**Background**

Schools, university labs and student teams run small battery vehicles that find objects but can't pick them up. A maker that sells to them from a catalogue wants a small powered robot arm with a parallel gripper, to bolt on such a vehicle. Users will take it apart, crash it and send it back, so the maker wants the joint drives to be its own and to stay repairable.

**Goals**

- Lift 0.5 kg, also at full reach for a few seconds. Work is short pick-and-place cycles with rests.
- Reach at least 400 mm from the shoulder to the fingertips, all round the vehicle.
- Pick from the floor with the hand pointing straight down, 200 mm from the arm's upright turning axis.
- Turn the gripped object at least 90° either way about the hand's length.
- Grip objects 25 to 65 mm wide with 11 N at each jaw, held.
- Turn each joint at 180° a second, unloaded.
- Return to a taught point within 2 mm at the fingertips.
- Let a user change a joint drive with hand tools.

**Constraints**

- 500 arms a year, at a middle price: cost matters, but not above repair.
- Mass up to 1.1 kg.
- Base within 80 × 70 mm on a flat deck 38 mm above the floor. The deck may be drilled to suit.
- Supply from the vehicle: 12 V nominal, 10 to 14.8 V, 36 W lasting with short peaks.
- Control over the vehicle's four-wire RS-485 lead: ground, 12 V and a data pair, on 2.5 mm pitch plugs rated 3 A.
- Dry indoor use.
- The maker has a general machine shop, sheet-metal work, printers, an electronics line and assembly benches. It buys from moulders, foundries, extruders, gear cutters, spring makers, finishers and the usual component dealers.

The designer's answer:

## What the reach does to the shoulder

The payload sits in the middle of the pads, 430 mm from the shoulder with the arm straight: 0.5 × 9.81 × 0.43 = 2.1 N m. The arm's own weight adds an estimated 1.6 N m, so the shoulder needs about 3.7 N m for seconds. This one number sizes the drive, its bearings and the supply.

Picking from the floor with the hand upright needs three parallel pitch joints. Yaw covers the ground round the vehicle, and a roll joint turns the object. With the gripper that makes six drives.

## One drive or several sizes

| Choice | Options | Result |
|---|---|---|
| Drives | six equal servos | one set of parts, 3,000 a year; the shoulder has little in hand |
| | two servos at the shoulder | lasting torque 1.64 N m, just enough for the empty arm stretched out and far from 3.7; a seventh drive to pay for |
| Pitch joints | link on the horn alone | a 5 N side push at the fingertips, 450 mm out, puts 200 N on bearings 11 mm apart |
| | fork over horn and idler | the same push gives 60 N over 38 mm |
| Jaws | pinion and two racks | with 29 mm of travel, each rack runs 11 mm into the other jaw's block when closed |
| | crank and two rods | pinned mouldings; force varies along the stroke |

Equal servos, forks and the crank win. The servo's case is the structure, so no joint has a ball bearing outside the servo.

## Inside the servo

A 17 mm coreless motor, wound for 9 V, gives 16 mN m at stall. Five spur stages give 353 to 1; at 0.94 a stage that is 16 × 353 × 0.73 = 4.1 N m. About a fifth, 0.82 N m, can last. Unloaded speed is 16,300 / 353 = 46 rpm. The supply is always above 9 V, so the boards hold the motor to this torque, at 3.1 A, and to this speed.

The last mesh carries 4.1 N m / 9.5 mm = 430 N on teeth of module 0.5 and 4.4 mm width, so the gears are case-hardened steel. Play nearest the output counts most. The fourth gear therefore has a ground bore with 0.01 mm on its pin, and the three before it run with 0.03 mm. Backlash at the horn should be about 0.3°. A magnet on the output shaft lets the board read the joint itself, after the gears.

| Axis | Needed, full payload far out | Servo gives |
|---|---|---|
| Yaw | friction and acceleration; tilting moment 3.7 N m | 4.1 N m |
| Shoulder | 3.7 N m | 4.1 peak, 0.82 lasting |
| Elbow | payload 1.5 + arm about 0.8 N m | the same |
| Wrist pitch | payload 0.9 + hand about 0.3 N m | the same |
| Roll | small with a centred object | the same |
| Gripper | 2 × 11 N × 17.5 mm = 0.39 N m, perhaps doubled by friction in the guides | 0.82 lasting |

The yaw bearings see the full tilting moment: 3.7 N m / 11.05 mm = 335 N each, against static ratings of 385 and 435 N. A PTFE ring of 56 mm under the turret shares it. The turret is pressed onto the ring before its screws are tightened, so that they touch.

## Links and base

The upper arm is 128 mm with the elbow set off by 24 mm; the forearm is 124 mm. Both use one fluted extrusion, 22 × 20 mm, cut to 72.5 and 47.5 mm. Bent sheet brackets join the bars to horns and cases. The elbow servo lies with its long side on the upper bar, which gives the offset.

The base is a 69 × 60 mm shroud round the yaw servo, with four M3 inserts for the deck. A sheet bracket inside the turret carries the shoulder servo, so the printed turret is only a skirt that leans on the slide ring.

## Two jaws from one crank

The 16 mm crank and 36 mm rods move each jaw 29 mm over a 126° swing. The pads stand about 76 mm apart open and 18 to 19 mm closed. Near either end the rods pull almost through the crank's centre. A jam at stall then gives 2.05 N m / 5.9 mm = 350 N in each rod, so the crank has a rib straight across its hub. The controller must limit current by jaw position, as hard objects would otherwise load the fingers far beyond 11 N.

## Pieces, materials and processes

| Pieces | Material | Process and what it asks |
|---|---|---|
| Front and middle case | aluminium 6061-T6 | milled, as bearing and pin seats need machining anyway; pocket corners rounded for the cutter |
| Back case, cable cover | PA6-GF30 | moulded; drafted walls |
| Lamp window | PC | moulded |
| Idler cap, spacer ring, pivot bush | acetal | moulded |
| Gears, output shaft | 16MnCr5 | turned, hobbed, hardened, ground; the shaft's spline is milled |
| Horn, idler ring, turret bush | aluminium 6061-T6 | turned; the horn's spline is milled |
| Hinge, wrist, side, end, turret brackets | aluminium 5052-H32 | laser-cut and bent; inside radius equals thickness |
| Link bars | aluminium 6063-T6 | extruded, sawn, milled |
| Foot plate; head plate | aluminium 6061-T6 | milled; laser-cut |
| Shroud, turret | PETG | filament printed: 500 a year, no tool; teardrop screw wells |
| Slide ring | PTFE | laser-cut |
| Hand bracket, rails, crank, rods, fingers | PA6-GF30 | moulded; draft |
| Slide blocks | acetal | moulded, guide broached to take out the draft |
| Pads | rubber | die-cut |
| Servo board | FR4 | four layers, assembled on the electronics line |

Motors, ball bearings, pins, magnets, connectors, inserts and screws are bought. Most screws carry nylon patches, since liquid thread lock would crack the printed pieces.

## Leads

One four-wire lead runs from servo to servo. At the pitch joints it leaves through the idler's centre, where turning moves it least, and hangs in a loose loop to the next servo. Cable ties in the shroud take the pull. The gripper's lead limits roll to ±150°. Loops outside the links give the joints slack but can snag; clips to guide them have still to be worked out.

## Assembly and service

1. Build and test each servo. Its leads are plugged in before the cable cover goes on, as the cover overlaps the plugs.
2. Screw the yaw servo into the shroud. Add slide ring, turret bracket, turret and shoulder servo.
3. Build each bar with its plates and brackets, then mount upper arm, elbow servo, forearm and wrist servo.
4. Build the gripper on the roll servo before the wrist bracket goes on, because that bracket hides its screws.
5. Slide the hand over the wrist servo and screw it on.

A servo comes out with its bracket and horn screws. Three are buried: the yaw servo comes out from below, with the arm off the deck, the turret off and its cable ties cut; the roll servo needs the wrist bracket and gripper off; and the gripper servo needs its rails and crank off, and the hand rolled 90° each way to reach the screws behind it. Then its cable cover comes off to free the plugs and, where a lead passes the idler, the cap too.

## Check against the brief

| Target | Verdict |
|---|---|
| 0.5 kg at full reach, for seconds | to be tested, at 12 V and at 10 V: 3.7 of 4.1 N m leaves only a tenth, so the lift is slow. A motor wound for 12 V would miss it below about 10.8 V, as stall torque falls with voltage; wound for 9 V it could give 4.1 × 10 / 9 = 4.6 N m at 10 V, and the boards hold it to 4.1 N m and 46 rpm at the horn, to spare the last mesh and the motor. Heat sets the seconds: 2.8 A through 2.9 ohm is 23 W, which warms the 3 g rotor by about 20 K a second, so the boards must also time the lift |
| Reach 400 mm, all round | reach met: 450 mm; all round to be tested: the yaw drive turns ±180°, but the first lead's loop may be too short for that; its length has to be worked out for both ends of the turn |
| Floor pick at 200 mm | met: shoulder 26°, elbow −15°, wrist 79°, all within range |
| Roll 90° each way | met: ±150° |
| 25 to 65 mm objects | met: 19 to 75 mm |
| 11 N a jaw, held | to be tested: 0.39 of 0.82 N m without friction, but the grip tilts the blocks in their guides, and that friction may take the rest; the blocks then need longer guides |
| 180° a second | met: 277° at 12 V and at 10 V, as the boards hold the speed there; raising the empty arm stretched out, the shoulder makes 277 × (10 / 9 − 1.6 / 4.1) = 200° at 10 V |
| Return within 2 mm | to be tested sideways at full reach: 0.3° of backlash at the yaw joint would let the tip move 2.4 mm, so the controller must end each yaw move slowly from the same side. With the play taken up, one 0.088° sensor step leaves 450 × 0.0015 = 0.7 mm, and a test must show that the slide ring's friction keeps it taken up; up and down to be tested, as one 0.088° sensor step at each pitch joint already adds up to 1.5 mm |
| Drive changed with hand tools | met, though the yaw, roll and gripper servos need their neighbours off first |
| 1.1 kg | met by estimate, 0.9 to 1 kg; to be weighed |
| Base 80 × 70 mm | met: 69 × 60 mm |
| 36 W lasting | met: an estimated 0.8 A × 12 V = 10 W for the empty arm stretched out; the loaded arm far out draws an estimated 3.1 A for seconds, and 3.7 A at 10 V, which is over the plugs' 3 A. A 3 A time-lag fuse with its holder is to come in the box, for the vehicle's 12 V feed, but it lets such seconds pass. The plugs' maker has to be asked about this peak; if they can't stand it, the feed needs wires of its own |
| Four-wire RS-485 lead | met: four-pole plugs of 2.5 mm pitch |
| Dry indoor use | met; there are no seals |
| Middle price | not costed; the tools for thirteen moulded pieces and the servo's gears and cases have to be priced first |

The weak spots follow from equal small servos. Even the empty arm stretched out exceeds the shoulder's lasting torque, so it must rest upright or laid down. There is no holding brake: without power the arm sinks, and the boards can short the motors to slow it only while they are fed. It could come down on a pupil's hand, and the need to prevent that is missed: each board needs a contact that closes when the feed is gone and shorts the motor. The contact must stand the 3.1 A of a motor shorted at full speed; its type and its place on the board are still to be worked out, and how fast the loaded arm then sinks has to be tested. End stops exist in software only, so with the power off a push can turn yaw or roll until a lead tears; both joints need hard stops.

Still missing from the model that follows:

- Shorting contact, with room for it on the board: holds up release.
- Hard stops at yaw and roll: likewise.
- Fuse and holder for the 12 V feed.
- Clips to guide the leads' loops.

design.py (build123d, millimetres) builds the pieces and their assembly, and ends with product, the parts list, where each made piece names the folder of its shop programs. Its other words: bodies: what moves as one, the first standing still; joins: how the copies of a body hold; joints: a tree, each at 0 in the pose drawn; flexible: thin and springy; loops: pins that close a linkage; couples: gears, screws, belts and cables; cables: drawn only; order: each copy with the way it comes from, and how far; show: about six seconds of the product at work; stands: false if it is held, hung or bolted down; mounted: what a wall, door or bench holds; yearly: how many are made in a year; spec: the ratings, loads, sizes and flows of such a product; drives: what moves each axis; tools: tool points with their payload; tolerances: datums, sizes and fits that matter, by piece. Part 1 of 3:

FILE: design.py
"""Six-servo arm with a parallel gripper: yaw, shoulder, elbow, wrist pitch, wrist roll and a crank that drives two fingers."""

import math
from collections import defaultdict

from build123d import *


# ---------------------------------------------------------------- axes and pose
DECK_Z = 38.2  # the vehicle's deck over the floor
SHOULDER_Z = 76.5
UPPER_ARM, ELBOW_OFFSET, FOREARM = 128, 24, 124
YAW, SHOULDER, ELBOW, WRIST, ROLL = -6, -60.5, -119, -98.5, 0
YAW_LIMIT, SHOULDER_LIMIT, ELBOW_LIMIT, WRIST_LIMIT = 180, 85.9, 80.2, 112.9
ROLL_LIMIT = 150  # what the gripper's lead allows

# ---------------------------------------------------------------- holes: clearance, tap drill, pitch
CLEAR = {2: 2.4, 2.5: 2.9, 3: 3.4}
CORE = {2: 1.6, 2.5: 2.05}
PITCH = {2: 0.4, 2.5: 0.45, 3: 0.5}
TAP_RUN = 0.7  # drilled beyond the thread
DRILL_POINT = 140
CSK_HEAD, CSK_RIM = 5, 0.25  # the M2.5 countersunk screws, DIN 7991
CSK_D = CSK_HEAD + 2 * CSK_RIM  # takes the head flush, ISO 15065
CROSS_HEAD, CROSS_RIM, FORMING_PILOT, FORMING_L = 3.8, 0.3, 1.6, 6  # the 2 mm countersunk screws, ISO 7046
LEAD_IN, EDGE = 0.3, 0.4  # chamfers of seats and shaft ends, and of the edges that a fork slides over

# ---------------------------------------------------------------- servo: z is the output axis, +x runs along the case, z = 0 is its middle
CASE_NEAR, CASE_FAR, CASE_HALF, CASE_BEVEL = -11.25, 35.25, 14.25, 2
FACE, SEAM = 17, 8.5
CASE_MID = (CASE_NEAR + CASE_FAR) / 2
CORNER_X, CORNER_Y = (-8, 32), 11
CORNERS = [(x, y) for x in CORNER_X for y in (-CORNER_Y, CORNER_Y)]
CORNER_BORE, CORNER_SINK, CORNER_HOLE, CORNER_THREAD = 4.8, 2.6, 2.7, 5.8
SPACER_PRESS, SPACER_FLAT = 0.06, 1.95  # the flat is room for the gate's stub
SIDE_X, SIDE_Z, END_Y, SIDE_THREAD = (4, 28), 6, 8, 3.4
FRONT_HOLES = [(8, -CORNER_Y), (8, CORNER_Y)]
FIFTH_SCREW, FIFTH_BORE, FIFTH_SINK, FIFTH_THREAD = (21.5, -11.2), 4.4, 1.7, 4
HORN_D, HORN_FOOT, HORN_FACE, HORN_CIRCLE = 20.5, 15.8, 19, 8  # eight M2 on a 16 mm circle
HORN_BOSS_D, HORN_BOSS_TOP, HORN_SEAT, HORN_PILOT = 8, 21, 19.5, 8.3
RECESS_D, RECESS_FLOOR = 20.9, 15.5
LOBES, LOBE_CIRCLE, LOBE_R, SPLINE_PRESS = 8, 3, 0.8, 0.02  # a spline of round lobes that a mill can cut
SPLINE_BLANK, SHAFT_TOP, SHAFT_THREAD = 7.7, 18.2, 7.5

# gear train, 353.1 to 1: five greased spur stages that climb from the motor to the third wheel and come down to the output
PINION_TEETH, SHIFT = 12, 0.35
BACKLASH = 0.006  # off each gear; with the play on the pins it makes 0.3 degree at the horn
FINE, THIRD, LAST = 0.3, 0.4, 0.5  # modules
FIRST_TEETH, FINE_TEETH, THIRD_TEETH, FOURTH_TEETH, OUTPUT_TEETH = 30, 39, 52, 38, 38
RATIO = FIRST_TEETH * FINE_TEETH * THIRD_TEETH * FOURTH_TEETH * OUTPUT_TEETH / PINION_TEETH**5
WAY_4, WAY_3, WAY_2, WAY_1, WAY_MOTOR = -22, 50, 2, -80, 137  # directions from shaft to shaft


def step(start, length, angle):
    return (start[0] + length * math.cos(math.radians(angle)), start[1] + length * math.sin(math.radians(angle)))


PIN_4 = step((0, 0), LAST * (OUTPUT_TEETH + PINION_TEETH) / 2, WAY_4)
PIN_3 = step(PIN_4, THIRD * (FOURTH_TEETH + PINION_TEETH) / 2, WAY_3)
PIN_2 = step(PIN_3, FINE * (THIRD_TEETH + PINION_TEETH) / 2, WAY_2)
PIN_1 = step(PIN_2, FINE * (FINE_TEETH + PINION_TEETH) / 2, WAY_1)
MOTOR_AT = step(PIN_1, FINE * (FIRST_TEETH + PINION_TEETH) / 2, WAY_MOTOR)
PINS = [PIN_3, PIN_2, PIN_1]  # these stand in the motor's plate, the fourth in the deck
PIN_D, PIN_4_D, PIN_OVER, PIN_SLIP, PIN_STEP, PIN_MOUTH = 2, 3, 0.02, 0.04, 0.5, 0.15  # pins and the holes in the front case are so much over these sizes
PIN_L, PIN_FOOT, PIN_4_L, PIN_4_FOOT, PIN_HOLE_TOP, PIN_HOLE_RUN = 9, 6.8, 14, 0.8, 15.9, 0.5
REAMED_BORE, GROUND_BORE, BORE_RELIEF = PIN_D + 0.05, PIN_4_D + PIN_OVER + 0.01, 3.1  # of the first three gears and of the fourth, whose play counts most
GEAR_PRESS, SEAT_PLAY, JOURNAL_PRESS = 0.005, 0.004, 0.004  # wheels are tight by that share of their bore; bearings slide in H6 seats and are tight on k5 journals
FIRST_FACE, FINE_FACE, THIRD_FACE, FOURTH_FACE, OUTPUT_FACE = 1.1, 1.2, 1.4, 2.2, 4.4
FINE_BORE, THIRD_BORE, FOURTH_BORE = 3, 4, 5
HUB, END_FLOAT, WHEEL_GAP = 0.25, 0.1, 0.5  # each gear floats between its plain hubs, and wheels that overlap stay 0.3 apart
DECK_UNDER, DECK, MOTOR_Z = 0, 3.6, 6.5
OUTPUT_Z = (DECK + END_FLOAT + HUB, DECK + END_FLOAT + HUB + OUTPUT_FACE)
WHEEL_1_Z = WHEEL_4_Z = SEAM + END_FLOAT + HUB
WHEEL_2_Z = WHEEL_1_Z + FIRST_FACE + WHEEL_GAP
WHEEL_3_Z = WHEEL_2_Z + FINE_FACE + WHEEL_GAP
CEILING, HIGH_CEILING = WHEEL_4_Z + FOURTH_FACE + HUB + END_FLOAT, WHEEL_3_Z + THIRD_FACE + HUB + END_FLOAT
TIP_ROOM, FRONT_WALL, POCKET_R = 0.225, 1.3, 2.2
FRONT_POCKETS = [(11.5, 28.2, 6, CASE_HALF - FRONT_WALL), (15.5, 26, -8, 0)]  # save weight
# 6700 and MR148, of 435 and 385 N static rating: the loaded arm's 3.7 N m puts 335 N on each
LOWER_BEARING, UPPER_BEARING, SHAFT_FLOAT = (10, 15, 3), (8, 14, 3.5), 0.05
SHAFT_FOOT, MAGNET_WELL = DECK - LOWER_BEARING[2], (8, 1.1)
MAGNET_D, MAGNET_H, MAGNET_SEAT = 4, 2, 0.6  # the magnet stands clear of the steel, 0.7 over the sensor
MOTOR_D, MOTOR_L, MOTOR_NOSE, MOTOR_NOSE_L, MOTOR_SHAFT, MOTOR_SHAFT_L, MOTOR_PLAY = 17, 22, 5, 1, 2, 3.2, 0.2
MOTOR_SCREW_R, MOTOR_SCREW_WAY, MOTOR_RPM = 5.8, 96, 16300
MOTOR_SCREWS = [step(MOTOR_AT, MOTOR_SCREW_R, MOTOR_SCREW_WAY + a) for a in (0, 180)]
MOTOR_HEAD, MOTOR_SINK, MOTOR_THREAD, MOTOR_TAG_Z, MOTOR_TAG_WAYS = 4.5, 4.9, 2.9, -11, (138, 151)
MOTOR_PINION_FACE, MOTOR_PINION_HUB, MOTOR_PINION_BORE, MOTOR_PINION_GRIP = 1.35, 1, MOTOR_SHAFT + 0.03, 2
MOTOR_PINION_Z = MOTOR_Z + MOTOR_SHAFT_L - MOTOR_PINION_GRIP + MOTOR_PINION_HUB

# board and bus sockets (JST EH, four poles at 2.5 mm)
BOARD_Z, BOARD_T, BOARD_NEAR, BOARD_FAR, BOARD_HALF, BOARD_EAR = -1.3, 1, -9.7, 21.6, 8.6, 13.1
BOARD_SCREWS = [(9.4, -7.1), (9.4, 7.1)]
BOARD_LEDGE_X, BOARD_SEAT, POST_D, BOARD_THREAD = -4.9, (7, 11.8, 5.2, 9.4), 4.4, 2.7
MOTOR_PADS, LAMP_X = [step(MOTOR_AT, MOTOR_D / 2 + 2, way) for way in MOTOR_TAG_WAYS], -8.6
SOCKET_X, SOCKET_Y, POLE_PITCH = 14.5, 11.6, 2.5
POLES = [(k - 1.5) * POLE_PITCH for k in range(4)]
SOCKET_L, SOCKET_IN, SOCKET_OUT, SOCKET_H, PLUG_TOP = 12.5, 2.2, 1.6, 6, 8.1
WIRE_D, WIRE_BEND = 1.3, 4.4
PLUG_Y, PLUG_Z = SOCKET_Y - 0.3, BOARD_Z - BOARD_T - PLUG_TOP
ROOM_HALF, ROOM_NEAR, ROOM_EAR, EAR_X, LEG_ROOM = 9, -10.1, 13.35, (6.7, 23), 2.2

# back case, cable cover and idler
NOTCH_X, NOTCH_Y, COVER_HALF = (8, 21), 9.2, 10.9
BACK_WALL, REBATE, TRENCH = 1.3, -15.7, -13
COVER_SCREW, COVER_THREAD = (13.4, 0), 4.2  # goes through the back case into a post of the middle case
PEGS, PEG_D, PEG_H, PEG_PLAY = [(25, -11.8), (25, 11.8)], 1.6, 1.2, 0.15  # locate the back case
WINDOW_HALF, WINDOW_Z, WINDOW_IN, WINDOW_DRAFT, GUIDE_END = 4.1, -13.2, -7.6, 3, -3.8
IDLER_BORE, IDLER_SINK_D, CAP_FLANGE_D, CAP_FLANGE, CAP_WELL, CAP_NOTCH, CAP_TOP = 11, 13, 12.2, 0.8, 8.4, 6.6, 18.6
IDLER_FLOAT = 0.3  # each way on its cap: the ring gives way to a fork that comes in, and takes up the scatter of its width
IDLER_FOOT, IDLER_SINK = IDLER_FLOAT - REBATE, HORN_FACE - CAP_TOP + CAP_FLANGE + IDLER_FLOAT
CAP_KEY, CAP_KEY_HALF, CAP_KEY_H = (3.1, 5.6), 2.85, 0.7  # stands in the cap's notch, under the wires

# ---------------------------------------------------------------- brackets and links: x along the link, y along the joint's axis
HINGE_T, HINGE_REACH, HINGE_HALF, HINGE_NOTCH = 2, 28, HORN_D / 2, 4.2
HINGE_WINDOW = (12.5, 21.5, 6)
WRIST_FLANGE, WRIST_GUSSET, WRIST_HOLE = 20, ((12.5, HINGE_HALF), (20, 15)), (21.5, -8)
CLIP_T, CLIP_REACH, CLIP_EAR = 1.5, 7.5, 3.25  # side and end bracket: outer face from the servo's screws
CLIP_HALF = FACE + 0.1  # play to take the servo in, which the screws draw shut
LINK_SCREWS = [(y, z) for y in (-8, 8) for z in (-6, 6)]
WEB_HOLE, CLINCH_HOLE = 8, 4.2  # clinch nuts take the head plate's screws
BAR_WIDE, BAR_DEEP, BAR_RIB, BAR_FIN, BAR_FLUTE, BAR_PORT, BAR_THREAD = 20, 22, 4.6, 5.6, 5, 6.5, 8
BAR_BORE, PLATE_BORE, PLATE_SINK = 7, 6, 0.15  # the plates' screws lie that far under the bracket
FOOT_T, HEAD_T, FOOT_GROOVE, FOOT_SLOT, HEAD_SLOT, SLOT_WIDE, SLOT_R = 6, 3, 3, 7.5, 10.5, 5.6, 2.1
FOOT_DEEP = 2 * (HORN_FACE - HINGE_T)  # the foot plate backs the bracket's web from bend to bend
BAR_START = HINGE_REACH + FOOT_T
UPPER_END, FORE_END = UPPER_ARM - CORNER_Y - CLIP_REACH, FOREARM - CORNER_X[1] - CLIP_REACH
UPPER_BAR_L, FORE_BAR_L = UPPER_END - HEAD_T - BAR_START, FORE_END - HEAD_T - BAR_START

# ---------------------------------------------------------------- base: z = 0 on the deck
SHROUD_R, SHROUD_BACK, SHROUD_H, SHROUD_WALL = 30, -39, 35.3, 2.4
SHROUD_HOLE, SHROUD_END_HOLE, SHROUD_NOTCH = 6, 4.5, (-23, -7, 5)
SERVO_PLAY, CRUSH_R, CRUSH_APART = 0.2, 1, 4.4  # two crush ribs at each side screw take up that play
SLIDE_RING = (21, 56, 0.4)  # bore, outside, thickness; the turret rests on it and shares the tilting moment with the yaw bearings
ANCHOR_HALF, ANCHOR_Z, TIE_Y = 2.8, (FACE + PLUG_Z - WIRE_BEND + WIRE_D / 2, 7), 22  # each lead is tied to a bar
FOOT_INSERTS = [(-33.5, -24.5), (-33.5, 24.5), (16, -19), (16, 19)]  # to bolt the arm down
TURRET_FOOT, TURRET_TOP, TURRET_SCREW_Z = SHROUD_H + SLIDE_RING[2], 54, SHOULDER_Z - CORNER_X[1]
TURRET_REACH = TURRET_SCREW_Z - FACE - HORN_FACE  # of the bracket that carries the shoulder servo on the yaw horn
TURRET_HOLE, TURRET_BUSH_L = 6, 2.4  # the screws clamp bushes in reamed holes, and no plastic
TURRET_BUSH_D = TURRET_HOLE + 0.04
TURRET_SCREW_Y = CLIP_HALF + HINGE_T + TURRET_BUSH_L
TURRET_ROWS = [(37.2, 58.6, 58.6, 29), (40.5, 49, 50, 20), (46, 39.6, 43.6, 9), (TURRET_TOP, 32.4, 41, 2.5)]  # z, length, width, corner

# ---------------------------------------------------------------- hand: in the gripper servo's coordinates, the jaws move along y
MOUNT_H, MOUNT_HALF, MOUNT_WALL, MOUNT_FLOOR, MOUNT_TOP, MOUNT_CUP = 13, 17.8, 3, 3, 2, 13.5
SLEEVE_WALL, FLANGE_TOP, FLANGE_OUT = 2.4, 19.5, 5.5
RAIL_HALF, RAIL_TOP, RAIL_END, RAIL_RIB, GUSSET_END = 11, 22.5, 67, 3, 63
CRANK_R, CRANK_OPEN, CRANK_SWING, ROD_L = 16, 15, 126, 36  # degrees from the jaws' line
HUB_R, ARM_Z, ARM_END = 11, (24, 28), 5.2
HUB_RIB, HUB_RIB_UNDER = 3.2, 22.5  # a strut from arm to arm, which bridges the horn's screw
ROD_Z, ROD_T, ROD_WIDE, ROD_BOW, EYE_D = 28.2, 3.8, 5.4, 4, 9.4
ROD_BLEND = 12  # from the shank into each eye
BUSH_D, BUSH_L, BUSH_HEAD, BUSH_SEAT = 6, 4.2, 4.5, 5.6
NUT_AF, NUT_H, INSERT_D = 5.5, 2.4, 4
PIVOT_Y = CRANK_R * math.cos(math.radians(CRANK_OPEN)) + math.sqrt(ROD_L**2 - (CRANK_R * math.sin(math.radians(CRANK_OPEN))) ** 2)
BLOCK_PART, BLOCK_IN, BLOCK_OUT, BLOCK_HALF, BLOCK_TOP, BLOCK_PLATE, BLOCK_SEAT = 45.3, 47.3, 67.7, 14.5, 14, 35.8, 39.3
BLOCK_TUNNEL, BLOCK_LIP, NUT_CHANNEL_END = 10.4, 2.6, 63.5
SLIDE_PLAY, ROD_PLAY = 0.1, 0.1  # a side, on rails and bushes, which are moulded
GUIDE_STOCK = 0.3  # the block's guide is moulded that much narrower a side and broached straight
WING_IN, WING_OUT, WING_PEAK, WING_WEB, WING_X = 29.6, 59.8, 21.8, 2.2, (23, 25, 26.6)
FINGER_SCREW = (19.5, 53.8)
FINGER_FACE, FINGER_PART, FINGER_BACK, FINGER_KNEE, FINGER_TIP, FINGER_WALL = 40, 44, 47.5, 62, 101.5, 2
FINGER_HALF = (15.5, 13.5, 10.5)  # at root, knee and tip
FINGER_FLANGE, FINGER_FLANGE_OUT, FINGER_FLANGE_HALF = 42.5, 58, 24.5
SPINE_ROOT, SPINE_END, FINGER_RIBS, FINGER_BOSS = 66, 93, (53.2, 66, 78.4, 89), (7, 47)
FINGER_HEEL, NUT_FLOOR = (7, 2.2), 2  # half width and height of the sole under the spine; what the nuts bear on
TOE_IN = 0.8  # degrees: the pads come parallel as the grip takes up the guide's play and bends the fingers
PAD_T, PAD_R, PAD_Z = 1.5, 2, (63, 100)

UP = (Align.CENTER, Align.CENTER, Align.MIN)
DOWN = (Align.CENTER, Align.CENTER, Align.MAX)


# ================================================================ sketches and features that several pieces share
def patch(x0, x1, y0, y1, r=0.0):
    """A rectangle by its sides, as a sketch of its own."""
    with BuildSketch() as sketch:
        with Locations(((x0 + x1) / 2, (y0 + y1) / 2)):
            RectangleRounded(x1 - x0, y1 - y0, r) if r else Rectangle(x1 - x0, y1 - y0)
    return sketch.sketch


def outline(points, r=0.0):
    """A polygon, with all corners rounded to r."""
    turn = sum(a[0] * b[1] - a[1] * b[0] for a, b in zip(points, [*points[1:], points[0]]))
    with BuildSketch() as sketch:
        Polygon(*(points if turn > 0 else points[::-1]), align=None)
        if r:
            fillet(sketch.vertices(), r)
    return sketch.sketch


def discs(*rounds):
    """The union of circles, each (centre, radius)."""
    with BuildSketch() as sketch:
        for centre, radius in rounds:
            with Locations(centre):
                Circle(radius)
    return sketch.sketch


def both_sides(half):
    """A polygon's corners from those on the +x side."""
    return [*half, *[(-x, y) for x, y in half[::-1]]]


def level(z):
    return Plane.XY.offset(z)


def across(y):
    """A sketch plane with x and z as its axes; its normal is -y."""
    return Plane.XZ.offset(-y)


def blind_hole(d, depth, core, run):
    """A hole along -z: d to depth, then the drill's own diameter and its point."""
    tip = core / 2 / math.tan(math.radians(DRILL_POINT / 2))
    with BuildPart() as hole:
        revolve(Plane.XZ * outline([(0, 0), (d / 2, 0), (d / 2, -depth), (core / 2, -depth), (core / 2, -depth - run), (0, -depth - run - tip)]), Axis.Z)
    return hole.part


def tapped(d, depth):
    return blind_hole(d, depth, CORE[d], TAP_RUN)


def turned(profile):
    """A body of revolution about z from (radius, z) corners."""
    with BuildPart() as body:
        revolve(Plane.XZ * outline(profile), Axis.Z)
    return body.part


def bearing_seat(outside, width):
    """From z = 0 downward, with its lead-in."""
    radius = (outside + SEAT_PLAY) / 2
    return turned([(0, 0), (radius + LEAD_IN, 0), (radius, -LEAD_IN), (radius, -width), (0, -width)])


def pin_hole(d, depth, run):
    """From z = 0 downward: a lead-in, the reamed length, and the shoulder round the drill's hole."""
    vent = (round(d) - PIN_STEP) / 2
    return turned([(0, 0), (d / 2 + PIN_MOUTH, 0), (d / 2, -PIN_MOUTH), (d / 2, -depth), (vent, -depth), (vent, -depth - run), (0, -depth - run)])


def spline_outline(grow=0.0):
    """Lobes and hollows of one radius, each running into the next."""
    half = math.pi / LOBES
    hollows = LOBE_CIRCLE * math.cos(half) + math.sqrt((2 * LOBE_R) ** 2 - (LOBE_CIRCLE * math.sin(half)) ** 2)
    lobe, hollow = Vector(LOBE_CIRCLE, 0), Vector(step((0, 0), hollows, 180 / LOBES))
    flank = lobe + (hollow - lobe) * (LOBE_R + grow) / (2 * LOBE_R)
    corners = [Vector(flank.X, -flank.Y), Vector(LOBE_CIRCLE + LOBE_R + grow, 0), flank, hollow.normalized() * (hollows - LOBE_R + grow)]
    points = [corner.rotate(Axis.Z, k * 360 / LOBES) for k in range(LOBES) for corner in corners]
    with BuildSketch() as sketch:
        with BuildLine():
            for k in range(0, len(points), 2):
                ThreePointArc(points[k], points[k + 1], points[(k + 2) % len(points)])
        make_face()
    return sketch.sketch


def case_outline():
    with BuildSketch() as sketch:
        add(patch(CASE_NEAR, CASE_FAR, -CASE_HALF, CASE_HALF))
        chamfer(sketch.vertices(), CASE_BEVEL)
    return sketch.sketch


def tip_radius(module, teeth, shift):
    return module * (teeth / 2 + 1 + shift)


def gear_disc(centre, module, teeth):
    """The room that a wheel or pinion turns in."""
    return centre, tip_radius(module, teeth, SHIFT if teeth == PINION_TEETH else -SHIFT) + TIP_ROOM


def gear_outline(module, teeth, shift):
    """Involute teeth, 20 degrees, the first on +x."""
    pressure = math.radians(20)
    base, tip = module * teeth / 2 * math.cos(pressure), tip_radius(module, teeth, shift)
    root = tip - 2.25 * module
    low, foot = max(base, root + 0.2 * module), math.degrees(0.08 * module / root)  # the tooth widens under its flank

    def flank(r):
        roll = math.acos(min(base / r, 1))
        return math.degrees((math.pi / 2 + 2 * shift * math.tan(pressure) - BACKLASH / module) / teeth + math.tan(pressure) - pressure - math.tan(roll) + roll)

    edges = []
    for k in range(teeth):
        mid, following = k * 360 / teeth, (k + 1) * 360 / teeth
        for side in (-1, 1):
            edges.append(Edge.make_three_point_arc(*(step((0, 0), r, mid + side * flank(r)) for r in (low, (low + tip) / 2, tip))))
            edges.append(Edge.make_line(step((0, 0), root, mid + side * (flank(low) + foot)), step((0, 0), low, mid + side * flank(low))))
        edges.append(Edge.make_line(*(step((0, 0), tip, mid + side * flank(tip)) for side in (-1, 1))))
        edges.append(Edge.make_line(step((0, 0), root, mid + flank(low) + foot), step((0, 0), root, following - flank(low) - foot)))
    return Face(Wire(edges))


# ================================================================ the servo
def side_holes():
    """The middle case's mounting holes, each as a plane whose normal points out of the case."""
    sides = [Plane((x, s * CASE_HALF, z), z_dir=(0, s, 0)) for x in SIDE_X for z in (-SIDE_Z, SIDE_Z) for s in (-1, 1)]
    return sides + [Plane((CASE_FAR, y, z), z_dir=(1, 0, 0)) for y in (-END_Y, END_Y) for z in (-SIDE_Z, SIDE_Z)]


def high_gear_room():
    """Round the first three gears, with a bay that opens into the fourth pin's hole, where only a foil would be left."""
    bay = step(PIN_4, PIN_4_D, WAY_3), POCKET_R
    wheels = discs(gear_disc(PIN_3, FINE, THIRD_TEETH), gear_disc(PIN_2, FINE, FINE_TEETH), gear_disc(PIN_1, FINE, FIRST_TEETH), bay)
    return wheels + patch(PIN_3[0] - 3, CASE_FAR - FRONT_WALL, -8.4, PIN_2[1] + 3, 3) + patch(*FRONT_POCKETS[0], POCKET_R)


def gear_room():
    return high_gear_room() + discs(gear_disc((0, 0), LAST, OUTPUT_TEETH), gear_disc(PIN_4, THIRD, FOURTH_TEETH)) + patch(CORNER_X[0] + 3, 15, FRONT_WALL - CASE_HALF, CASE_HALF - FRONT_WALL, POCKET_R)


def make_front_case():
    _, seat, width = UPPER_BEARING
    with BuildPart() as case:
        extrude(level(SEAM) * case_outline(), FACE - SEAM)
        chamfer(case.edges().group_by(Axis.Z)[-1], EDGE)
        # gear room
        extrude(level(SEAM) * gear_room(), CEILING - SEAM, mode=Mode.SUBTRACT)
        extrude(level(SEAM) * high_gear_room(), HIGH_CEILING - SEAM, mode=Mode.SUBTRACT)
        for sides in FRONT_POCKETS:
            extrude(level(SEAM) * patch(*sides, POCKET_R), FACE - FRONT_WALL - SEAM, mode=Mode.SUBTRACT)
        with Locations(Plane((0, 0, CEILING), z_dir=(0, 0, -1))):
            add(bearing_seat(seat, width + SHAFT_FLOAT), mode=Mode.SUBTRACT)
        extrude(level(CEILING) * discs(((0, 0), seat / 2 - 0.8)), FACE - CEILING, mode=Mode.SUBTRACT)
        for pins, d, z in ((PINS, PIN_D, HIGH_CEILING), ([PIN_4], PIN_4_D, CEILING)):
            with Locations(*[Plane((*pin, z), z_dir=(0, 0, -1)) for pin in pins]):
                add(pin_hole(d + PIN_SLIP, PIN_HOLE_TOP - z, PIN_HOLE_RUN), mode=Mode.SUBTRACT)
        # outer face
        extrude(level(RECESS_FLOOR) * discs(((0, 0), RECESS_D / 2)), FACE - RECESS_FLOOR, mode=Mode.SUBTRACT)
        with Locations(*[(*corner, FACE) for corner in CORNERS]):
            CounterBoreHole(CORNER_HOLE / 2, CORNER_BORE / 2, CORNER_SINK)
        with Locations((*FIFTH_SCREW, FACE)):
            CounterBoreHole(CLEAR[2] / 2, FIFTH_BORE / 2, FIFTH_SINK)
        with Locations(*[(*hole, FACE) for hole in FRONT_HOLES]):
            add(tapped(2.5, SIDE_THREAD), mode=Mode.SUBTRACT)
    return case.part


def gear_well():
    large, small = gear_disc((0, 0), LAST, OUTPUT_TEETH), gear_disc(PIN_4, LAST, PINION_TEETH)
    with BuildSketch() as well:
        add(discs(large, small))
        fillet([v for v in well.vertices() if all(abs(math.dist(centre, (v.X, v.Y)) - r) < 0.01 for centre, r in (large, small))], 0.5)
    return well.sketch


def motor_room():
    """With a pocket beside the motor that saves weight."""
    return discs((MOTOR_AT, MOTOR_D / 2 + MOTOR_PLAY)) + patch(BOARD_SEAT[1], EAR_X[1], POST_D / 2 + 0.2, ROOM_EAR, POCKET_R)


def leg_room():
    """For the legs of the sockets, which stand out of the board."""
    slots = [patch(NOTCH_X[0], EAR_X[1], *sorted((s * BOARD_SEAT[3], s * ROOM_EAR)), 1.6) for s in (-1, 1)]
    return motor_room() + slots + patch(SOCKET_X - 0.3, EAR_X[1], -ROOM_EAR, -POST_D / 2 - 0.2, POCKET_R)


def parts_room():
    """Between board and deck, round the board's two seats, with two bays that save weight."""
    bays = patch(BOARD_LEDGE_X, SIDE_X[0] - 2.2, -ROOM_EAR, ROOM_EAR, POCKET_R)
    near, far = patch(BOARD_LEDGE_X, BOARD_SEAT[0], -ROOM_HALF, ROOM_HALF, POCKET_R), patch(BOARD_SEAT[1], EAR_X[1], -ROOM_EAR, ROOM_EAR, POCKET_R)
    return leg_room() + far + patch(0, SOCKET_X, -BOARD_SEAT[2], BOARD_SEAT[2]) + near + bays


def board_room():
    return parts_room() + patch(ROOM_NEAR, SOCKET_X, -ROOM_HALF, ROOM_HALF, 3) + patch(*EAR_X, -ROOM_EAR, ROOM_EAR, POCKET_R)


def make_middle_case():
    _, seat, width = LOWER_BEARING
    with BuildPart() as case:
        extrude(level(-SEAM) * case_outline(), 2 * SEAM)
        # room for motor, board and sockets, and the post that holds the back case
        for room, z in ((board_room(), BOARD_Z), (parts_room(), DECK_UNDER), (leg_room(), LEG_ROOM), (motor_room(), MOTOR_Z)):
            extrude(level(-SEAM) * room, z + SEAM, mode=Mode.SUBTRACT)
        extrude(level(-SEAM) * discs((COVER_SCREW, POST_D / 2)), DECK_UNDER + SEAM)
        with Locations(*[Plane((*screw, BOARD_Z), z_dir=(0, 0, -1)) for screw in BOARD_SCREWS]):
            add(tapped(2, BOARD_THREAD), mode=Mode.SUBTRACT)
        with Locations(Plane((*COVER_SCREW, -SEAM), z_dir=(0, 0, -1))):
            add(tapped(2, COVER_THREAD), mode=Mode.SUBTRACT)
        extrude(level(-SEAM) * discs(*[(peg, (PEG_D + PEG_PLAY) / 2) for peg in PEGS]), PEG_H + 0.3, mode=Mode.SUBTRACT)
        # gear deck and motor plate
        extrude(level(DECK) * gear_well(), SEAM - DECK, mode=Mode.SUBTRACT)
        with Locations((0, 0, DECK)):
            add(bearing_seat(seat, width), mode=Mode.SUBTRACT)
        extrude(level(BOARD_Z) * discs(((0, 0), seat / 2 - 0.8)), DECK - BOARD_Z, mode=Mode.SUBTRACT)
        with Locations(*[(*pin, SEAM) for pin in PINS]):
            add(pin_hole(PIN_D, SEAM - PIN_FOOT, 1), mode=Mode.SUBTRACT)
        with Locations((*PIN_4, DECK)):
            add(pin_hole(PIN_4_D, DECK - PIN_4_FOOT, PIN_4_FOOT - BOARD_Z), mode=Mode.SUBTRACT)
        with Locations(Plane((*MOTOR_AT, MOTOR_Z), z_dir=(0, 0, -1))):
            CounterSinkHole(MOTOR_NOSE / 2 + 0.01, MOTOR_NOSE / 2 + LEAD_IN, SEAM - MOTOR_Z, 90)
        with Locations(*[(*screw, SEAM) for screw in MOTOR_SCREWS]):
            CounterSinkHole(CLEAR[2] / 2, MOTOR_SINK / 2, SEAM - MOTOR_Z, 90)
        # tapped holes for the case screws and for brackets
        with Locations(*[Plane((*corner, s * SEAM), z_dir=(0, 0, s)) for corner in CORNERS for s in (-1, 1)]):
            add(tapped(2.5, CORNER_THREAD), mode=Mode.SUBTRACT)
        with Locations((*FIFTH_SCREW, SEAM)):
            add(tapped(2, FIFTH_THREAD), mode=Mode.SUBTRACT)
        with Locations(*side_holes()):
            add(tapped(2.5, SIDE_THREAD), mode=Mode.SUBTRACT)
    return case.part


def back_case_room():
    """The hollow of the back case, which passes round its corner bosses."""
    near, far, side, boss = CASE_NEAR + BACK_WALL, CASE_FAR - BACK_WALL, CASE_HALF - BACK_WALL, 3.5
    half = [(near, CORNER_Y - boss), (CORNER_X[0] + boss, CORNER_Y - boss), (CORNER_X[0] + boss, side), (CORNER_X[1] - boss, side), (CORNER_X[1] - boss, CORNER_Y - boss), (far, CORNER_Y - boss)]
    with BuildPart() as room:
        extrude(level(-SEAM) * outline([*half, *[(x, -y) for x, y in half[::-1]]]), -SEAM - REBATE - BACK_WALL, dir=(0, 0, -1), taper=1)
    return room.part


def socket_notches():
    with BuildPart() as notches:
        for y0, y1 in ((NOTCH_Y, CASE_HALF + 2), (-CASE_HALF - 2, -NOTCH_Y)):
            loft([level(-FACE) * patch(NOTCH_X[0] - 0.3, NOTCH_X[1] + 0.3, y0 - 0.3, y1 + 0.3), level(-SEAM) * patch(NOTCH_X[0] + 0.1, NOTCH_X[1] - 0.1, y0 + 0.1, y1 - 0.1)])
    return notches.part


def motor_well():
    """Runs through to the cable cover, which closes it."""
    with BuildPart() as well:
        extrude(level(-SEAM) * discs((MOTOR_AT, MOTOR_D / 2 + 0.35)), -SEAM - REBATE, dir=(0, 0, -1), taper=0.7)
    return well.part


def window_seat():
    with BuildPart() as seat:
        extrude(level(-FACE) * patch(CASE_NEAR - 1, WINDOW_IN, -WINDOW_HALF, WINDOW_HALF), FACE + WINDOW_Z, taper=WINDOW_DRAFT)
    return seat.part


def trench_outline(grow):
    """The way of the wires from both sockets to the idler's centre."""
    half = [(0, 3.4 + grow), (6 - grow, 3.4 + grow), (NOTCH_X[0] + 0.5 - grow, 6 + grow), (NOTCH_X[0] + 0.5 - grow, NOTCH_Y + 1), (17.2 + grow, NOTCH_Y + 1), (14.2 + grow, 5)]
    with BuildSketch() as sketch:
        add(outline([*half, *[(x, -y) for x, y in half[::-1]]]))
        Circle(IDLER_BORE / 2 + 0.1 + grow)
    return sketch.sketch


def make_back_case():
    with BuildPart() as case:
        extrude(level(-SEAM) * case_outline(), FACE - SEAM, dir=(0, 0, -1), taper=0.7)
        chamfer(case.edges().group_by(Axis.Z)[0], EDGE)
        add(back_case_room(), mode=Mode.SUBTRACT)
        # seat of idler and cable cover
        with BuildSketch(level(-FACE)):
            Circle(RECESS_D / 2)
            add(patch(*NOTCH_X, -NOTCH_Y - 1, NOTCH_Y + 1))
        extrude(amount=FACE + REBATE, mode=Mode.SUBTRACT)
        # cable trench with its floor, the idler cap's key, and the bosses of two screws
        extrude(level(REBATE) * trench_outline(1.2), TRENCH - REBATE + 1.2)
        extrude(level(REBATE) * trench_outline(0), TRENCH - REBATE, mode=Mode.SUBTRACT)
        extrude(level(TRENCH) * patch(*CAP_KEY, -CAP_KEY_HALF, CAP_KEY_HALF), -CAP_KEY_H)
        extrude(level(TRENCH) * discs(((0, 0), 2.2)), FORMING_L + 0.2, taper=1)
        extrude(level(REBATE) * discs((COVER_SCREW, 2.1)), TRENCH - REBATE)
        extrude(level(TRENCH) * discs((COVER_SCREW, 2.1)), -SEAM - TRENCH, taper=1)
        extrude(level(TRENCH) * discs(((0, 0), FORMING_PILOT / 2)), FORMING_L - 0.7, mode=Mode.SUBTRACT)
        extrude(level(REBATE) * discs((COVER_SCREW, 1.1)), -SEAM - REBATE, mode=Mode.SUBTRACT)
        # two pegs on ribs, and the well of the motor
        for x, y in PEGS:
            rib = patch(x - 1, x + 1, *sorted((y - math.copysign(1, y), y + math.copysign(1.6, y))), 0.4)
            extrude(level(-SEAM) * rib, -SEAM - REBATE - BACK_WALL, dir=(0, 0, -1), taper=-0.7)
        extrude(level(-SEAM) * discs(*[(peg, PEG_D / 2) for peg in PEGS]), PEG_H)
        chamfer(case.edges().filter_by(GeomType.CIRCLE).filter_by_position(Axis.Z, PEG_H - SEAM - 0.01, PEG_H - SEAM + 0.01), LEAD_IN)
        for hollow in (motor_well(), socket_notches(), window_seat()):
            add(hollow, mode=Mode.SUBTRACT)
        with Locations(*[Plane((*corner, -FACE), z_dir=(0, 0, -1)) for corner in CORNERS]):
            CounterBoreHole(CORNER_HOLE / 2, CORNER_BORE / 2, CORNER_SINK)
    return case.part


def make_lamp_window():
    """Clear; its leg brings the light of the board's lamp to the back edge of the case."""
    half, face, inner = WINDOW_HALF - 0.12, CASE_NEAR + 0.1, WINDOW_IN - 0.55  # room for the gate's stub
    with BuildPart() as window:
        extrude(level(REBATE) * patch(face, inner, -half, half), WINDOW_Z - REBATE, taper=WINDOW_DRAFT)
        with BuildSketch(level(REBATE)):
            add(patch(face, inner, -half, half))
            Circle(RECESS_D / 2, mode=Mode.SUBTRACT)
        extrude(amount=-FACE - REBATE + 0.1)
        extrude(level(WINDOW_Z) * patch(LAMP_X - 1, inner - 0.2, -1.5, 1.5), GUIDE_END - WINDOW_Z, taper=0.7)
    return window.part


def make_cable_cover():
    with BuildPart() as cover:
        with BuildSketch(level(-FACE)):
            add(patch(NOTCH_X[0] + 0.15, NOTCH_X[1] - 0.15, -COVER_HALF, COVER_HALF, 0.6))
            Circle(RECESS_D / 2 + 0.1, mode=Mode.SUBTRACT)
        extrude(amount=FACE + REBATE)
        with Locations(Plane((*COVER_SCREW, -FACE), z_dir=(0, 0, -1))):
            CounterSinkHole(1.1, CROSS_HEAD / 2 + CROSS_RIM, counter_sink_angle=90)
    return cover.part


def make_spacer_ring():
    """Pressed into a corner's counterbore, where it stays while the servo is handled."""
    with BuildPart() as ring:
        Cylinder((CORNER_BORE + SPACER_PRESS) / 2, CORNER_SINK, align=UP)
        chamfer(ring.edges().group_by(Axis.Z)[0], LEAD_IN)
        Hole(CORNER_HOLE / 2)
        split(bisect_by=Plane.YZ.offset(SPACER_FLAT), keep=Keep.BOTTOM)
    return ring.part


def make_horn():
    with BuildPart() as horn:
        extrude(level(HORN_FOOT) * discs(((0, 0), HORN_D / 2)), HORN_FACE - HORN_FOOT)
        chamfer(horn.edges().group_by(Axis.Z)[-1], EDGE)
        extrude(level(HORN_FACE) * discs(((0, 0), HORN_BOSS_D / 2)), HORN_BOSS_TOP - HORN_FACE)
        chamfer(horn.edges().group_by(Axis.Z)[-1], 0.3)
        extrude(level(HORN_FOOT) * spline_outline(), SHAFT_TOP - HORN_FOOT, dir=(0, 0, 1), mode=Mode.SUBTRACT)
        with Locations((0, 0, HORN_BOSS_TOP)):
            CounterBoreHole(CORNER_HOLE / 2, CORNER_BORE / 2, HORN_BOSS_TOP - HORN_SEAT)
            with PolarLocations(HORN_CIRCLE, 8):
                Hole(1)
    return horn.part


def make_idler_ring():
    with BuildPart() as ring:
        extrude(level(IDLER_FOOT) * discs(((0, 0), HORN_D / 2)), HORN_FACE - IDLER_FOOT)
        chamfer(ring.edges().group_by(Axis.Z)[-1], EDGE)
        with Locations((0, 0, HORN_FACE)):
            CounterBoreHole(IDLER_BORE / 2, IDLER_SINK_D / 2, IDLER_SINK)
            with PolarLocations(HORN_CIRCLE, 8):
                Hole(1)
    return ring.part


def cap_hollow():
    """Well, screw hole and the notch through which the wires leave."""
    foot, floor = -TRENCH, BACK_WALL - TRENCH
    with BuildPart() as hollow:
        add(turned([(0, foot), (1.1, foot), (1.1, floor - 0.8), (CROSS_HEAD / 2, floor), (CAP_WELL / 2 - 0.1, floor), (CAP_WELL / 2, CAP_TOP), (0, CAP_TOP)]))
        extrude(level(CAP_TOP) * patch(2.6, CAP_FLANGE_D / 2 + 2, -CAP_NOTCH / 2, CAP_NOTCH / 2), CAP_TOP - foot, dir=(0, 0, -1), taper=3)
    return hollow.part


def make_idler_cap():
    """Stands still inside the idler ring."""
    foot, under, barrel = -TRENCH, CAP_TOP - CAP_FLANGE, IDLER_BORE / 2 - 0.08
    with BuildPart() as cap:
        add(turned([(0, foot), (barrel - 0.35, foot), (barrel - 0.05, foot + 0.3), (barrel, under), (CAP_FLANGE_D / 2, under), (CAP_FLANGE_D / 2, CAP_TOP), (0, CAP_TOP)]))
        add(cap_hollow(), mode=Mode.SUBTRACT)
    return cap.part


def make_output_gear():
    """Gear and output shaft in one."""
    low, high, blank = (LOWER_BEARING[0] + JOURNAL_PRESS) / 2, (UPPER_BEARING[0] + JOURNAL_PRESS) / 2, SPLINE_BLANK / 2
    with BuildPart() as gear:
        add(turned([(0, SHAFT_FOOT), (low - LEAD_IN, SHAFT_FOOT), (low, SHAFT_FOOT + LEAD_IN), (low, DECK), (low + 0.5, DECK), (low + 0.5, OUTPUT_Z[1]), (high + 0.4, OUTPUT_Z[1]), (high + 0.4, CEILING),
                    (high, CEILING), (high, RECESS_FLOOR - LEAD_IN), (blank, RECESS_FLOOR), (blank, SHAFT_TOP - LEAD_IN), (blank - LEAD_IN, SHAFT_TOP), (0, SHAFT_TOP)]))
        extrude(level(OUTPUT_Z[0]) * gear_outline(LAST, OUTPUT_TEETH, -SHIFT), OUTPUT_Z[1] - OUTPUT_Z[0], dir=(0, 0, 1))
        with BuildSketch(level(RECESS_FLOOR)):
            Circle(high)
            add(spline_outline(SPLINE_PRESS / 2), mode=Mode.SUBTRACT)
        extrude(amount=SHAFT_TOP - RECESS_FLOOR, mode=Mode.SUBTRACT)
        with Locations((0, 0, SHAFT_TOP)):
            add(tapped(2.5, SHAFT_THREAD), mode=Mode.SUBTRACT)
        extrude(level(SHAFT_FOOT) * discs(((0, 0), MAGNET_WELL[0] / 2)), MAGNET_WELL[1], mode=Mode.SUBTRACT)
        extrude(level(SHAFT_FOOT) * discs(((0, 0), MAGNET_D / 2 + 0.025)), MAGNET_WELL[1] + MAGNET_SEAT, mode=Mode.SUBTRACT)
    return gear.part


def wheel(module, teeth, face, bore):
    with BuildPart() as gear:
        extrude(gear_outline(module, teeth, -SHIFT), face, dir=(0, 0, 1))
        Hole(bore / 2)
    return gear.part


def pinion_sizes(module, seat, bore, wheel_z, held, teeth_end, span):
    """From where its wheel lies, where its teeth end and the floor and ceiling that it floats between."""
    upright = teeth_end < wheel_z
    below, above = min(wheel_z, teeth_end) - span[0] - END_FLOAT, span[1] - END_FLOAT - max(wheel_z + held, teeth_end)
    return {"module": module, "seat": seat, "bore": bore, "held": held, "face": wheel_z - teeth_end if upright else teeth_end - wheel_z - held,
            "tail": below if upright else above, "nose": above if upright else below}


FIRST_PINION_Z, FINE_PINION_Z = WHEEL_2_Z + FINE_FACE + HUB, WHEEL_3_Z + THIRD_FACE  # these two hang upside down
FIRST_PINION = pinion_sizes(FINE, FINE_BORE, REAMED_BORE, WHEEL_1_Z, FIRST_FACE, FIRST_PINION_Z, (SEAM, HIGH_CEILING))
FINE_PINION = pinion_sizes(FINE, FINE_BORE, REAMED_BORE, WHEEL_2_Z, FINE_FACE, FINE_PINION_Z, (SEAM, HIGH_CEILING))
THIRD_PINION = pinion_sizes(THIRD, THIRD_BORE, REAMED_BORE, WHEEL_3_Z, THIRD_FACE, WHEEL_4_Z, (SEAM, HIGH_CEILING))
FOURTH_PINION = pinion_sizes(LAST, FOURTH_BORE, GROUND_BORE, WHEEL_4_Z, FOURTH_FACE, OUTPUT_Z[0], (DECK, CEILING))


def pinion(module, seat, bore, held, face, tail, nose):
    """Teeth from z = 0, above them the seat that its wheel is pressed on, and at each end a plain hub as thrust face."""
    tight, hub, top = seat * (1 + GEAR_PRESS) / 2, seat / 2 - 0.05, face + held + nose
    with BuildPart() as gear:
        add(turned([(0, -tail), (hub, -tail), (hub, face), (tight, face), (tight, face + held), (hub, face + held + 0.1), (hub, top - 0.1), (hub - 0.1, top), (0, top)]))
        extrude(gear_outline(module, PINION_TEETH, SHIFT), face, dir=(0, 0, 1))
        with Locations(Plane((0, 0, top)), Plane((0, 0, -tail), z_dir=(0, 0, -1))):
            CounterSinkHole(bore / 2, bore / 2 + PIN_MOUTH, top + tail, 90)
        if bore == GROUND_BORE:  # relieved where the wheel squeezes it
            extrude(level(face) * discs(((0, 0), BORE_RELIEF / 2)), top - face, mode=Mode.SUBTRACT)
    return gear.part


def make_first_wheel():
    return wheel(FINE, FIRST_TEETH, FIRST_FACE, FINE_BORE)


def make_fine_wheel():
    return wheel(FINE, FINE_TEETH, FINE_FACE, FINE_BORE)


def make_third_wheel():
    return wheel(FINE, THIRD_TEETH, THIRD_FACE, THIRD_BORE)


def make_fourth_wheel():
    return wheel(THIRD, FOURTH_TEETH, FOURTH_FACE, FOURTH_BORE)


def make_motor_pinion():
    """The end of the motor's shaft stops on the step in its bore; fitted beforehand, it passes the motor's pilot hole."""
    top = MOTOR_PINION_FACE + MOTOR_PINION_HUB
    with BuildPart() as gear:
        extrude(gear_outline(FINE, PINION_TEETH, SHIFT), MOTOR_PINION_FACE, dir=(0, 0, 1))
        Cylinder(FINE_BORE / 2, top, align=UP)
        with Locations((0, 0, top)):
            add(pin_hole(MOTOR_PINION_BORE, MOTOR_PINION_GRIP, 1), mode=Mode.SUBTRACT)
    return gear.part


def make_first_pinion():
    return pinion(**FIRST_PINION)


def make_fine_pinion():
    return pinion(**FINE_PINION)


def make_third_pinion():
    return pinion(**THIRD_PINION)


def make_fourth_pinion():
    return pinion(**FOURTH_PINION)


def board_outline():
    """As it lies in the servo, seen from the horn."""
    with BuildSketch() as sketch:
        add(patch(BOARD_NEAR, NOTCH_X[1], -BOARD_HALF, BOARD_HALF, 2.7))
        add(patch(NOTCH_X[0] - 0.6, BOARD_FAR, -BOARD_EAR, BOARD_EAR, 1.4))
        add(discs((MOTOR_AT, MOTOR_D / 2 + 0.5)), mode=Mode.SUBTRACT)
        add(patch(COVER_SCREW[0] - POST_D / 2 - 0.4, MOTOR_AT[0], -POST_D / 2 - 0.4, POST_D / 2 + 0.4, POST_D / 2), mode=Mode.SUBTRACT)
        fillet([v for v in sketch.vertices() if abs(abs(v.Y) - BOARD_HALF) < 0.01 and abs(v.X - NOTCH_X[0] + 0.6) < 0.01], 0.5)
    return sketch.sketch


def make_servo_board():
    """Sockets and main parts on top, which faces the back of the servo, so its y is the servo's -y."""
    with BuildPart() as board:
        extrude(board_outline().mirror(Plane.XZ), BOARD_T, dir=(0, 0, 1))
        with Locations(*[(x, -y) for x, y in BOARD_SCREWS]):
            Hole(1.1)
        with Locations(*[(SOCKET_X + pole, s * SOCKET_Y) for pole in POLES for s in (-1, 1)]):
            Hole(0.475)
        with Locations(*[(x, -y) for x, y in MOTOR_PADS]):
            Hole(0.4)
    return board.part


# ================================================================ brackets and link bars
def channel(outer, inside, t, z0, z1):
    """A bent U along z: its web's outer face at x = outer, its cheeks running toward -x at y = +-inside."""
    with BuildPart() as bent:
        with BuildSketch(level(z0)):
            add(patch(-60, outer, -inside - t, inside + t, 2 * t))
            add(patch(-70, outer - t, -inside, inside, t), mode=Mode.SUBTRACT)
        extrude(amount=z1 - z0)
    return bent.part


def hinge_cheek(corners):
    """A cheek that forks round the horn's boss and takes five of its screws."""
    ear = (HINGE_HALF - HINGE_NOTCH) / 2
    with BuildSketch() as cheek:
        add(outline(corners))
        with GridLocations(0, HINGE_HALF + HINGE_NOTCH, 1, 2):
            Circle(ear)
        Circle(HINGE_NOTCH, mode=Mode.SUBTRACT)
        with PolarLocations(HORN_CIRCLE, 5, -90, 180, endpoint=True):
            Circle(CLEAR[2] / 2, mode=Mode.SUBTRACT)
        add(patch(*HINGE_WINDOW[:2], -HINGE_WINDOW[2] / 2, HINGE_WINDOW[2] / 2, 1), mode=Mode.SUBTRACT)
    return cheek.sketch


def make_hinge_bracket():
    with BuildPart() as bracket:
        add(channel(HINGE_REACH, HORN_FACE, HINGE_T, -HINGE_HALF, HINGE_HALF))
        extrude(Plane.XZ * hinge_cheek([(0, -HINGE_HALF), (HINGE_REACH, -HINGE_HALF), (HINGE_REACH, HINGE_HALF), (0, HINGE_HALF)]), 30, both=True, mode=Mode.INTERSECT)
        extrude(Plane.YZ.offset(HINGE_REACH) * discs(((0, 0), WEB_HOLE / 2), *[(screw, CLEAR[2.5] / 2) for screw in LINK_SCREWS]), -HINGE_T, mode=Mode.SUBTRACT)
    return bracket.part


def wrist_web_screws():
    return [Plane((HINGE_REACH - HINGE_T, y, x), z_dir=(-1, 0, 0)) for x, y in CORNERS]


def make_wrist_bracket():
    """A hinge bracket whose web is as long as the roll servo's back."""
    corners = [(0, -HINGE_HALF), (15, -HINGE_HALF), (WRIST_FLANGE, CASE_NEAR - 0.25), (HINGE_REACH, CASE_NEAR - 0.25), (HINGE_REACH, CASE_FAR + 0.25), (WRIST_FLANGE, CASE_FAR + 0.25), *WRIST_GUSSET[::-1], (0, HINGE_HALF)]
    with BuildPart() as bracket:
        add(channel(HINGE_REACH, HORN_FACE, HINGE_T, CASE_NEAR - 0.25, CASE_FAR + 0.25))
        extrude(Plane.XZ * hinge_cheek(corners), 30, both=True, mode=Mode.INTERSECT)
        extrude(Plane.XZ * discs((WRIST_HOLE, 1)), 30, both=True, mode=Mode.SUBTRACT)
        extrude(Plane.YZ.offset(HINGE_REACH) * discs(((0, 0), WEB_HOLE / 2), ((0, 2 * CASE_MID), WEB_HOLE / 2)), -HINGE_T, mode=Mode.SUBTRACT)
        with Locations(*wrist_web_screws()):
            CounterSinkHole(CLEAR[2.5] / 2, CSK_D / 2, HINGE_T, 90)
    return bracket.part


def clip_screws(spots, t=CLIP_T):
    return [Plane((0, s * (CLIP_HALF + t), z), z_dir=(0, s, 0)) for z in spots for s in (-1, 1)]


def eared_channel(spots, reach, t):
    """A channel over a servo's edge, with ears at two corner screws (x = 0)."""
    z0, z1 = min(spots) - CLIP_EAR, max(spots) + CLIP_EAR
    with BuildPart() as bracket:
        add(channel(reach, CLIP_HALF, t, z0, z1))
        with BuildSketch(Plane.XZ):
            add(patch(0, reach, z0, z1))
            add(discs(*[((0, z), CLIP_EAR) for z in spots]))
        extrude(amount=30, both=True, mode=Mode.INTERSECT)
    return bracket.part


def clip(spots):
    """A link bar stands on its web at z = 0."""
    with BuildPart() as bracket:
        add(eared_channel(spots, CLIP_REACH, CLIP_T))
        extrude(Plane.YZ.offset(CLIP_REACH) * discs(((0, 0), WEB_HOLE / 2), *[(screw, CLINCH_HOLE / 2) for screw in LINK_SCREWS]), -CLIP_T, mode=Mode.SUBTRACT)
        with Locations(*clip_screws(spots)):
            CounterSinkHole(CLEAR[2.5] / 2, CSK_D / 2, CLIP_T, 90)
    return bracket.part


SIDE_SPOTS, END_SPOTS = [ELBOW_OFFSET - x for x in CORNER_X], [-CORNER_Y, CORNER_Y]


def make_side_bracket():
    """Its web has a second, spare place for a bar, in line with the servo's axis."""
    with BuildPart() as bracket:
        add(clip(SIDE_SPOTS))
        spare = discs(((0, ELBOW_OFFSET), WEB_HOLE / 2), *[((y, z + ELBOW_OFFSET), CLEAR[2.5] / 2) for y, z in LINK_SCREWS])
        extrude(Plane.YZ.offset(CLIP_REACH) * spare, -CLIP_T, mode=Mode.SUBTRACT)
    return bracket.part

def make_end_bracket():
    return clip(END_SPOTS)


def make_turret_bracket():
    """Its web lies on the yaw horn, and its ears take the shoulder servo, inside the turret."""
    with BuildPart() as bracket:
        add(eared_channel(END_SPOTS, TURRET_REACH, HINGE_T))
        with BuildSketch(Plane.YZ.offset(TURRET_REACH)):
            Circle(HORN_PILOT / 2)
            with PolarLocations(HORN_CIRCLE, 8):
                Circle(1.1)
        extrude(amount=-HINGE_T, mode=Mode.SUBTRACT)
        with Locations(*clip_screws(END_SPOTS, HINGE_T)):
            Hole(CLEAR[2.5] / 2, HINGE_T)
    return bracket.part


def bar_section():
    """A cross with four flutes, a bore and two screw ports; x is the joint's axis."""
    with BuildSketch() as section:
        Rectangle(BAR_DEEP, BAR_WIDE)
        for sx in (-1, 1):
            for sy in (-1, 1):
                with Locations((sx * (BAR_FIN / 2 + 10), sy * (BAR_RIB / 2 + 10))):
                    RectangleRounded(20, 20, BAR_FLUTE, mode=Mode.SUBTRACT)
        fillet([v for v in section.vertices() if abs(v.X) > BAR_DEEP / 2 - 0.01 or abs(v.Y) > BAR_WIDE / 2 - 0.01], 0.5)
        add(discs(((0, 0), BAR_BORE / 2), ((0, BAR_PORT), CORE[2.5] / 2), ((0, -BAR_PORT), CORE[2.5] / 2)), mode=Mode.SUBTRACT)
    return section.sketch


def link_bar(length):
    with BuildPart() as bar:
        extrude(Plane.YZ * bar_section(), length)
        for x0, x1 in ((-5, FOOT_SLOT), (length - HEAD_SLOT, length + 5)):  # cable slots into the bore
            extrude(Plane.XZ * patch(x0, x1, -SLOT_WIDE / 2, SLOT_WIDE / 2, SLOT_R), BAR_DEEP, both=True, mode=Mode.SUBTRACT)
        for x in (0, length - BAR_THREAD):
            extrude(Plane.YZ.offset(x) * discs(((0, BAR_PORT), 1.25), ((0, -BAR_PORT), 1.25)), BAR_THREAD, mode=Mode.SUBTRACT)
    return bar.part


def make_upper_arm_bar():
    return link_bar(UPPER_BAR_L)


def make_forearm_bar():
    return link_bar(FORE_BAR_L)


def bar_plate(thickness, hole, deep=BAR_DEEP, groove=0.0):
    """z = 0 lies on the bar's end; x is the joint's axis."""
    with BuildPart() as plate:
        extrude(patch(-deep / 2, deep / 2, -BAR_WIDE / 2, BAR_WIDE / 2, 1.5), thickness)
        if groove:
            with BuildSketch():
                Rectangle(2 * deep, 2 * BAR_WIDE)
                with GridLocations(0, BAR_WIDE + SLOT_WIDE, 1, 2):
                    Rectangle(BAR_DEEP, BAR_WIDE, mode=Mode.SUBTRACT)
            extrude(amount=groove, mode=Mode.SUBTRACT)
        Hole(PLATE_BORE / 2)
        with Locations(*LINK_SCREWS):
            Hole(hole / 2)
        with Locations((0, BAR_PORT, thickness), (0, -BAR_PORT, thickness)):
            CounterSinkHole(CLEAR[2.5] / 2, CSK_D / 2 + PLATE_SINK, counter_sink_angle=90)
    return plate.part


def make_foot_plate():
    return bar_plate(FOOT_T, 2.5, FOOT_DEEP, FOOT_GROOVE)


def make_head_plate():
    return bar_plate(HEAD_T, CLEAR[2.5])


# ================================================================ base
def shroud_outline(inset):
    with BuildSketch() as sketch:
        add(patch(SHROUD_BACK + inset, 0, inset - SHROUD_R, SHROUD_R - inset))
        fillet(sketch.vertices().group_by(Axis.X)[0], 2)
        Circle(SHROUD_R - inset)
    return sketch.sketch


def make_shroud():
    low, high, seat = FACE - SIDE_Z, FACE + SIDE_Z, CASE_HALF + SHROUD_WALL
    with BuildPart() as shroud:
        extrude(shroud_outline(0), SHROUD_H)
        chamfer(shroud.edges().group_by(Axis.Z)[-1], 0.8)
        # the servo's pocket and the hollows round it
        extrude(patch(-CASE_FAR - 0.2, 0.5 - CASE_NEAR, -CASE_HALF - SERVO_PLAY, CASE_HALF + SERVO_PLAY), 2 * FACE, mode=Mode.SUBTRACT)
        with Locations(*[(-x, 0) for x in SIDE_X]), GridLocations(CRUSH_APART, 2 * (CASE_HALF + CRUSH_R), 2, 2):
            add(turned([(0, 0), (CRUSH_R - 2 * SERVO_PLAY, 0), (CRUSH_R, 4), (CRUSH_R, 2 * FACE), (0, 2 * FACE)]))
        with BuildSketch():
            add(shroud_outline(SHROUD_WALL))
            add(patch(SHROUD_BACK, SHROUD_WALL - CASE_NEAR, -seat, seat), mode=Mode.SUBTRACT)
            add(patch(SHROUD_BACK, 4.5 - SIDE_X[1], -SHROUD_R, SHROUD_R), mode=Mode.SUBTRACT)
            add(patch(-4.5 - SIDE_X[0], 4.5 - SIDE_X[0], -SHROUD_R, SHROUD_R), mode=Mode.SUBTRACT)
            add(discs(*[(insert, 4.6) for insert in FOOT_INSERTS]), mode=Mode.SUBTRACT)
        extrude(amount=SHROUD_H - SHROUD_WALL, mode=Mode.SUBTRACT)
        extrude(discs(*[(insert, 2) for insert in FOOT_INSERTS]), 7, mode=Mode.SUBTRACT)
        Hole(HORN_D / 2 + 0.5)
        # side screws: the wells are teardrops, as it is printed on its top
        for s in (-1, 1):
            with BuildSketch(across(s * seat)):
                with Locations(*[(-x, low) for x in SIDE_X]):
                    Circle(SHROUD_HOLE / 2)
                    Polygon((-1.7, -2.45), (0, -3.5), (1.7, -2.45), align=None)
            extrude(amount=-s * SHROUD_R, mode=Mode.SUBTRACT)
        extrude(Plane.XZ * discs(*[((-x, low), CLEAR[2.5] / 2) for x in SIDE_X]), SHROUD_R, both=True, mode=Mode.SUBTRACT)
        extrude(Plane.YZ.offset(SHROUD_BACK) * discs(*[((y, high), SHROUD_END_HOLE / 2) for y in (-END_Y, END_Y)]), 5, mode=Mode.SUBTRACT)
        extrude(Plane.XZ * patch(*SHROUD_NOTCH[:2], -5, SHROUD_NOTCH[2], 1.5), SHROUD_R, both=True, mode=Mode.SUBTRACT)
        with BuildSketch(level(ANCHOR_Z[0])):
            with Locations(*[(-SOCKET_X, s * (seat + SHROUD_R - SHROUD_WALL) / 2) for s in (-1, 1)]):
                Rectangle(2 * ANCHOR_HALF, SHROUD_R - SHROUD_WALL - seat)
        extrude(amount=ANCHOR_Z[1] - ANCHOR_Z[0])
    return shroud.part
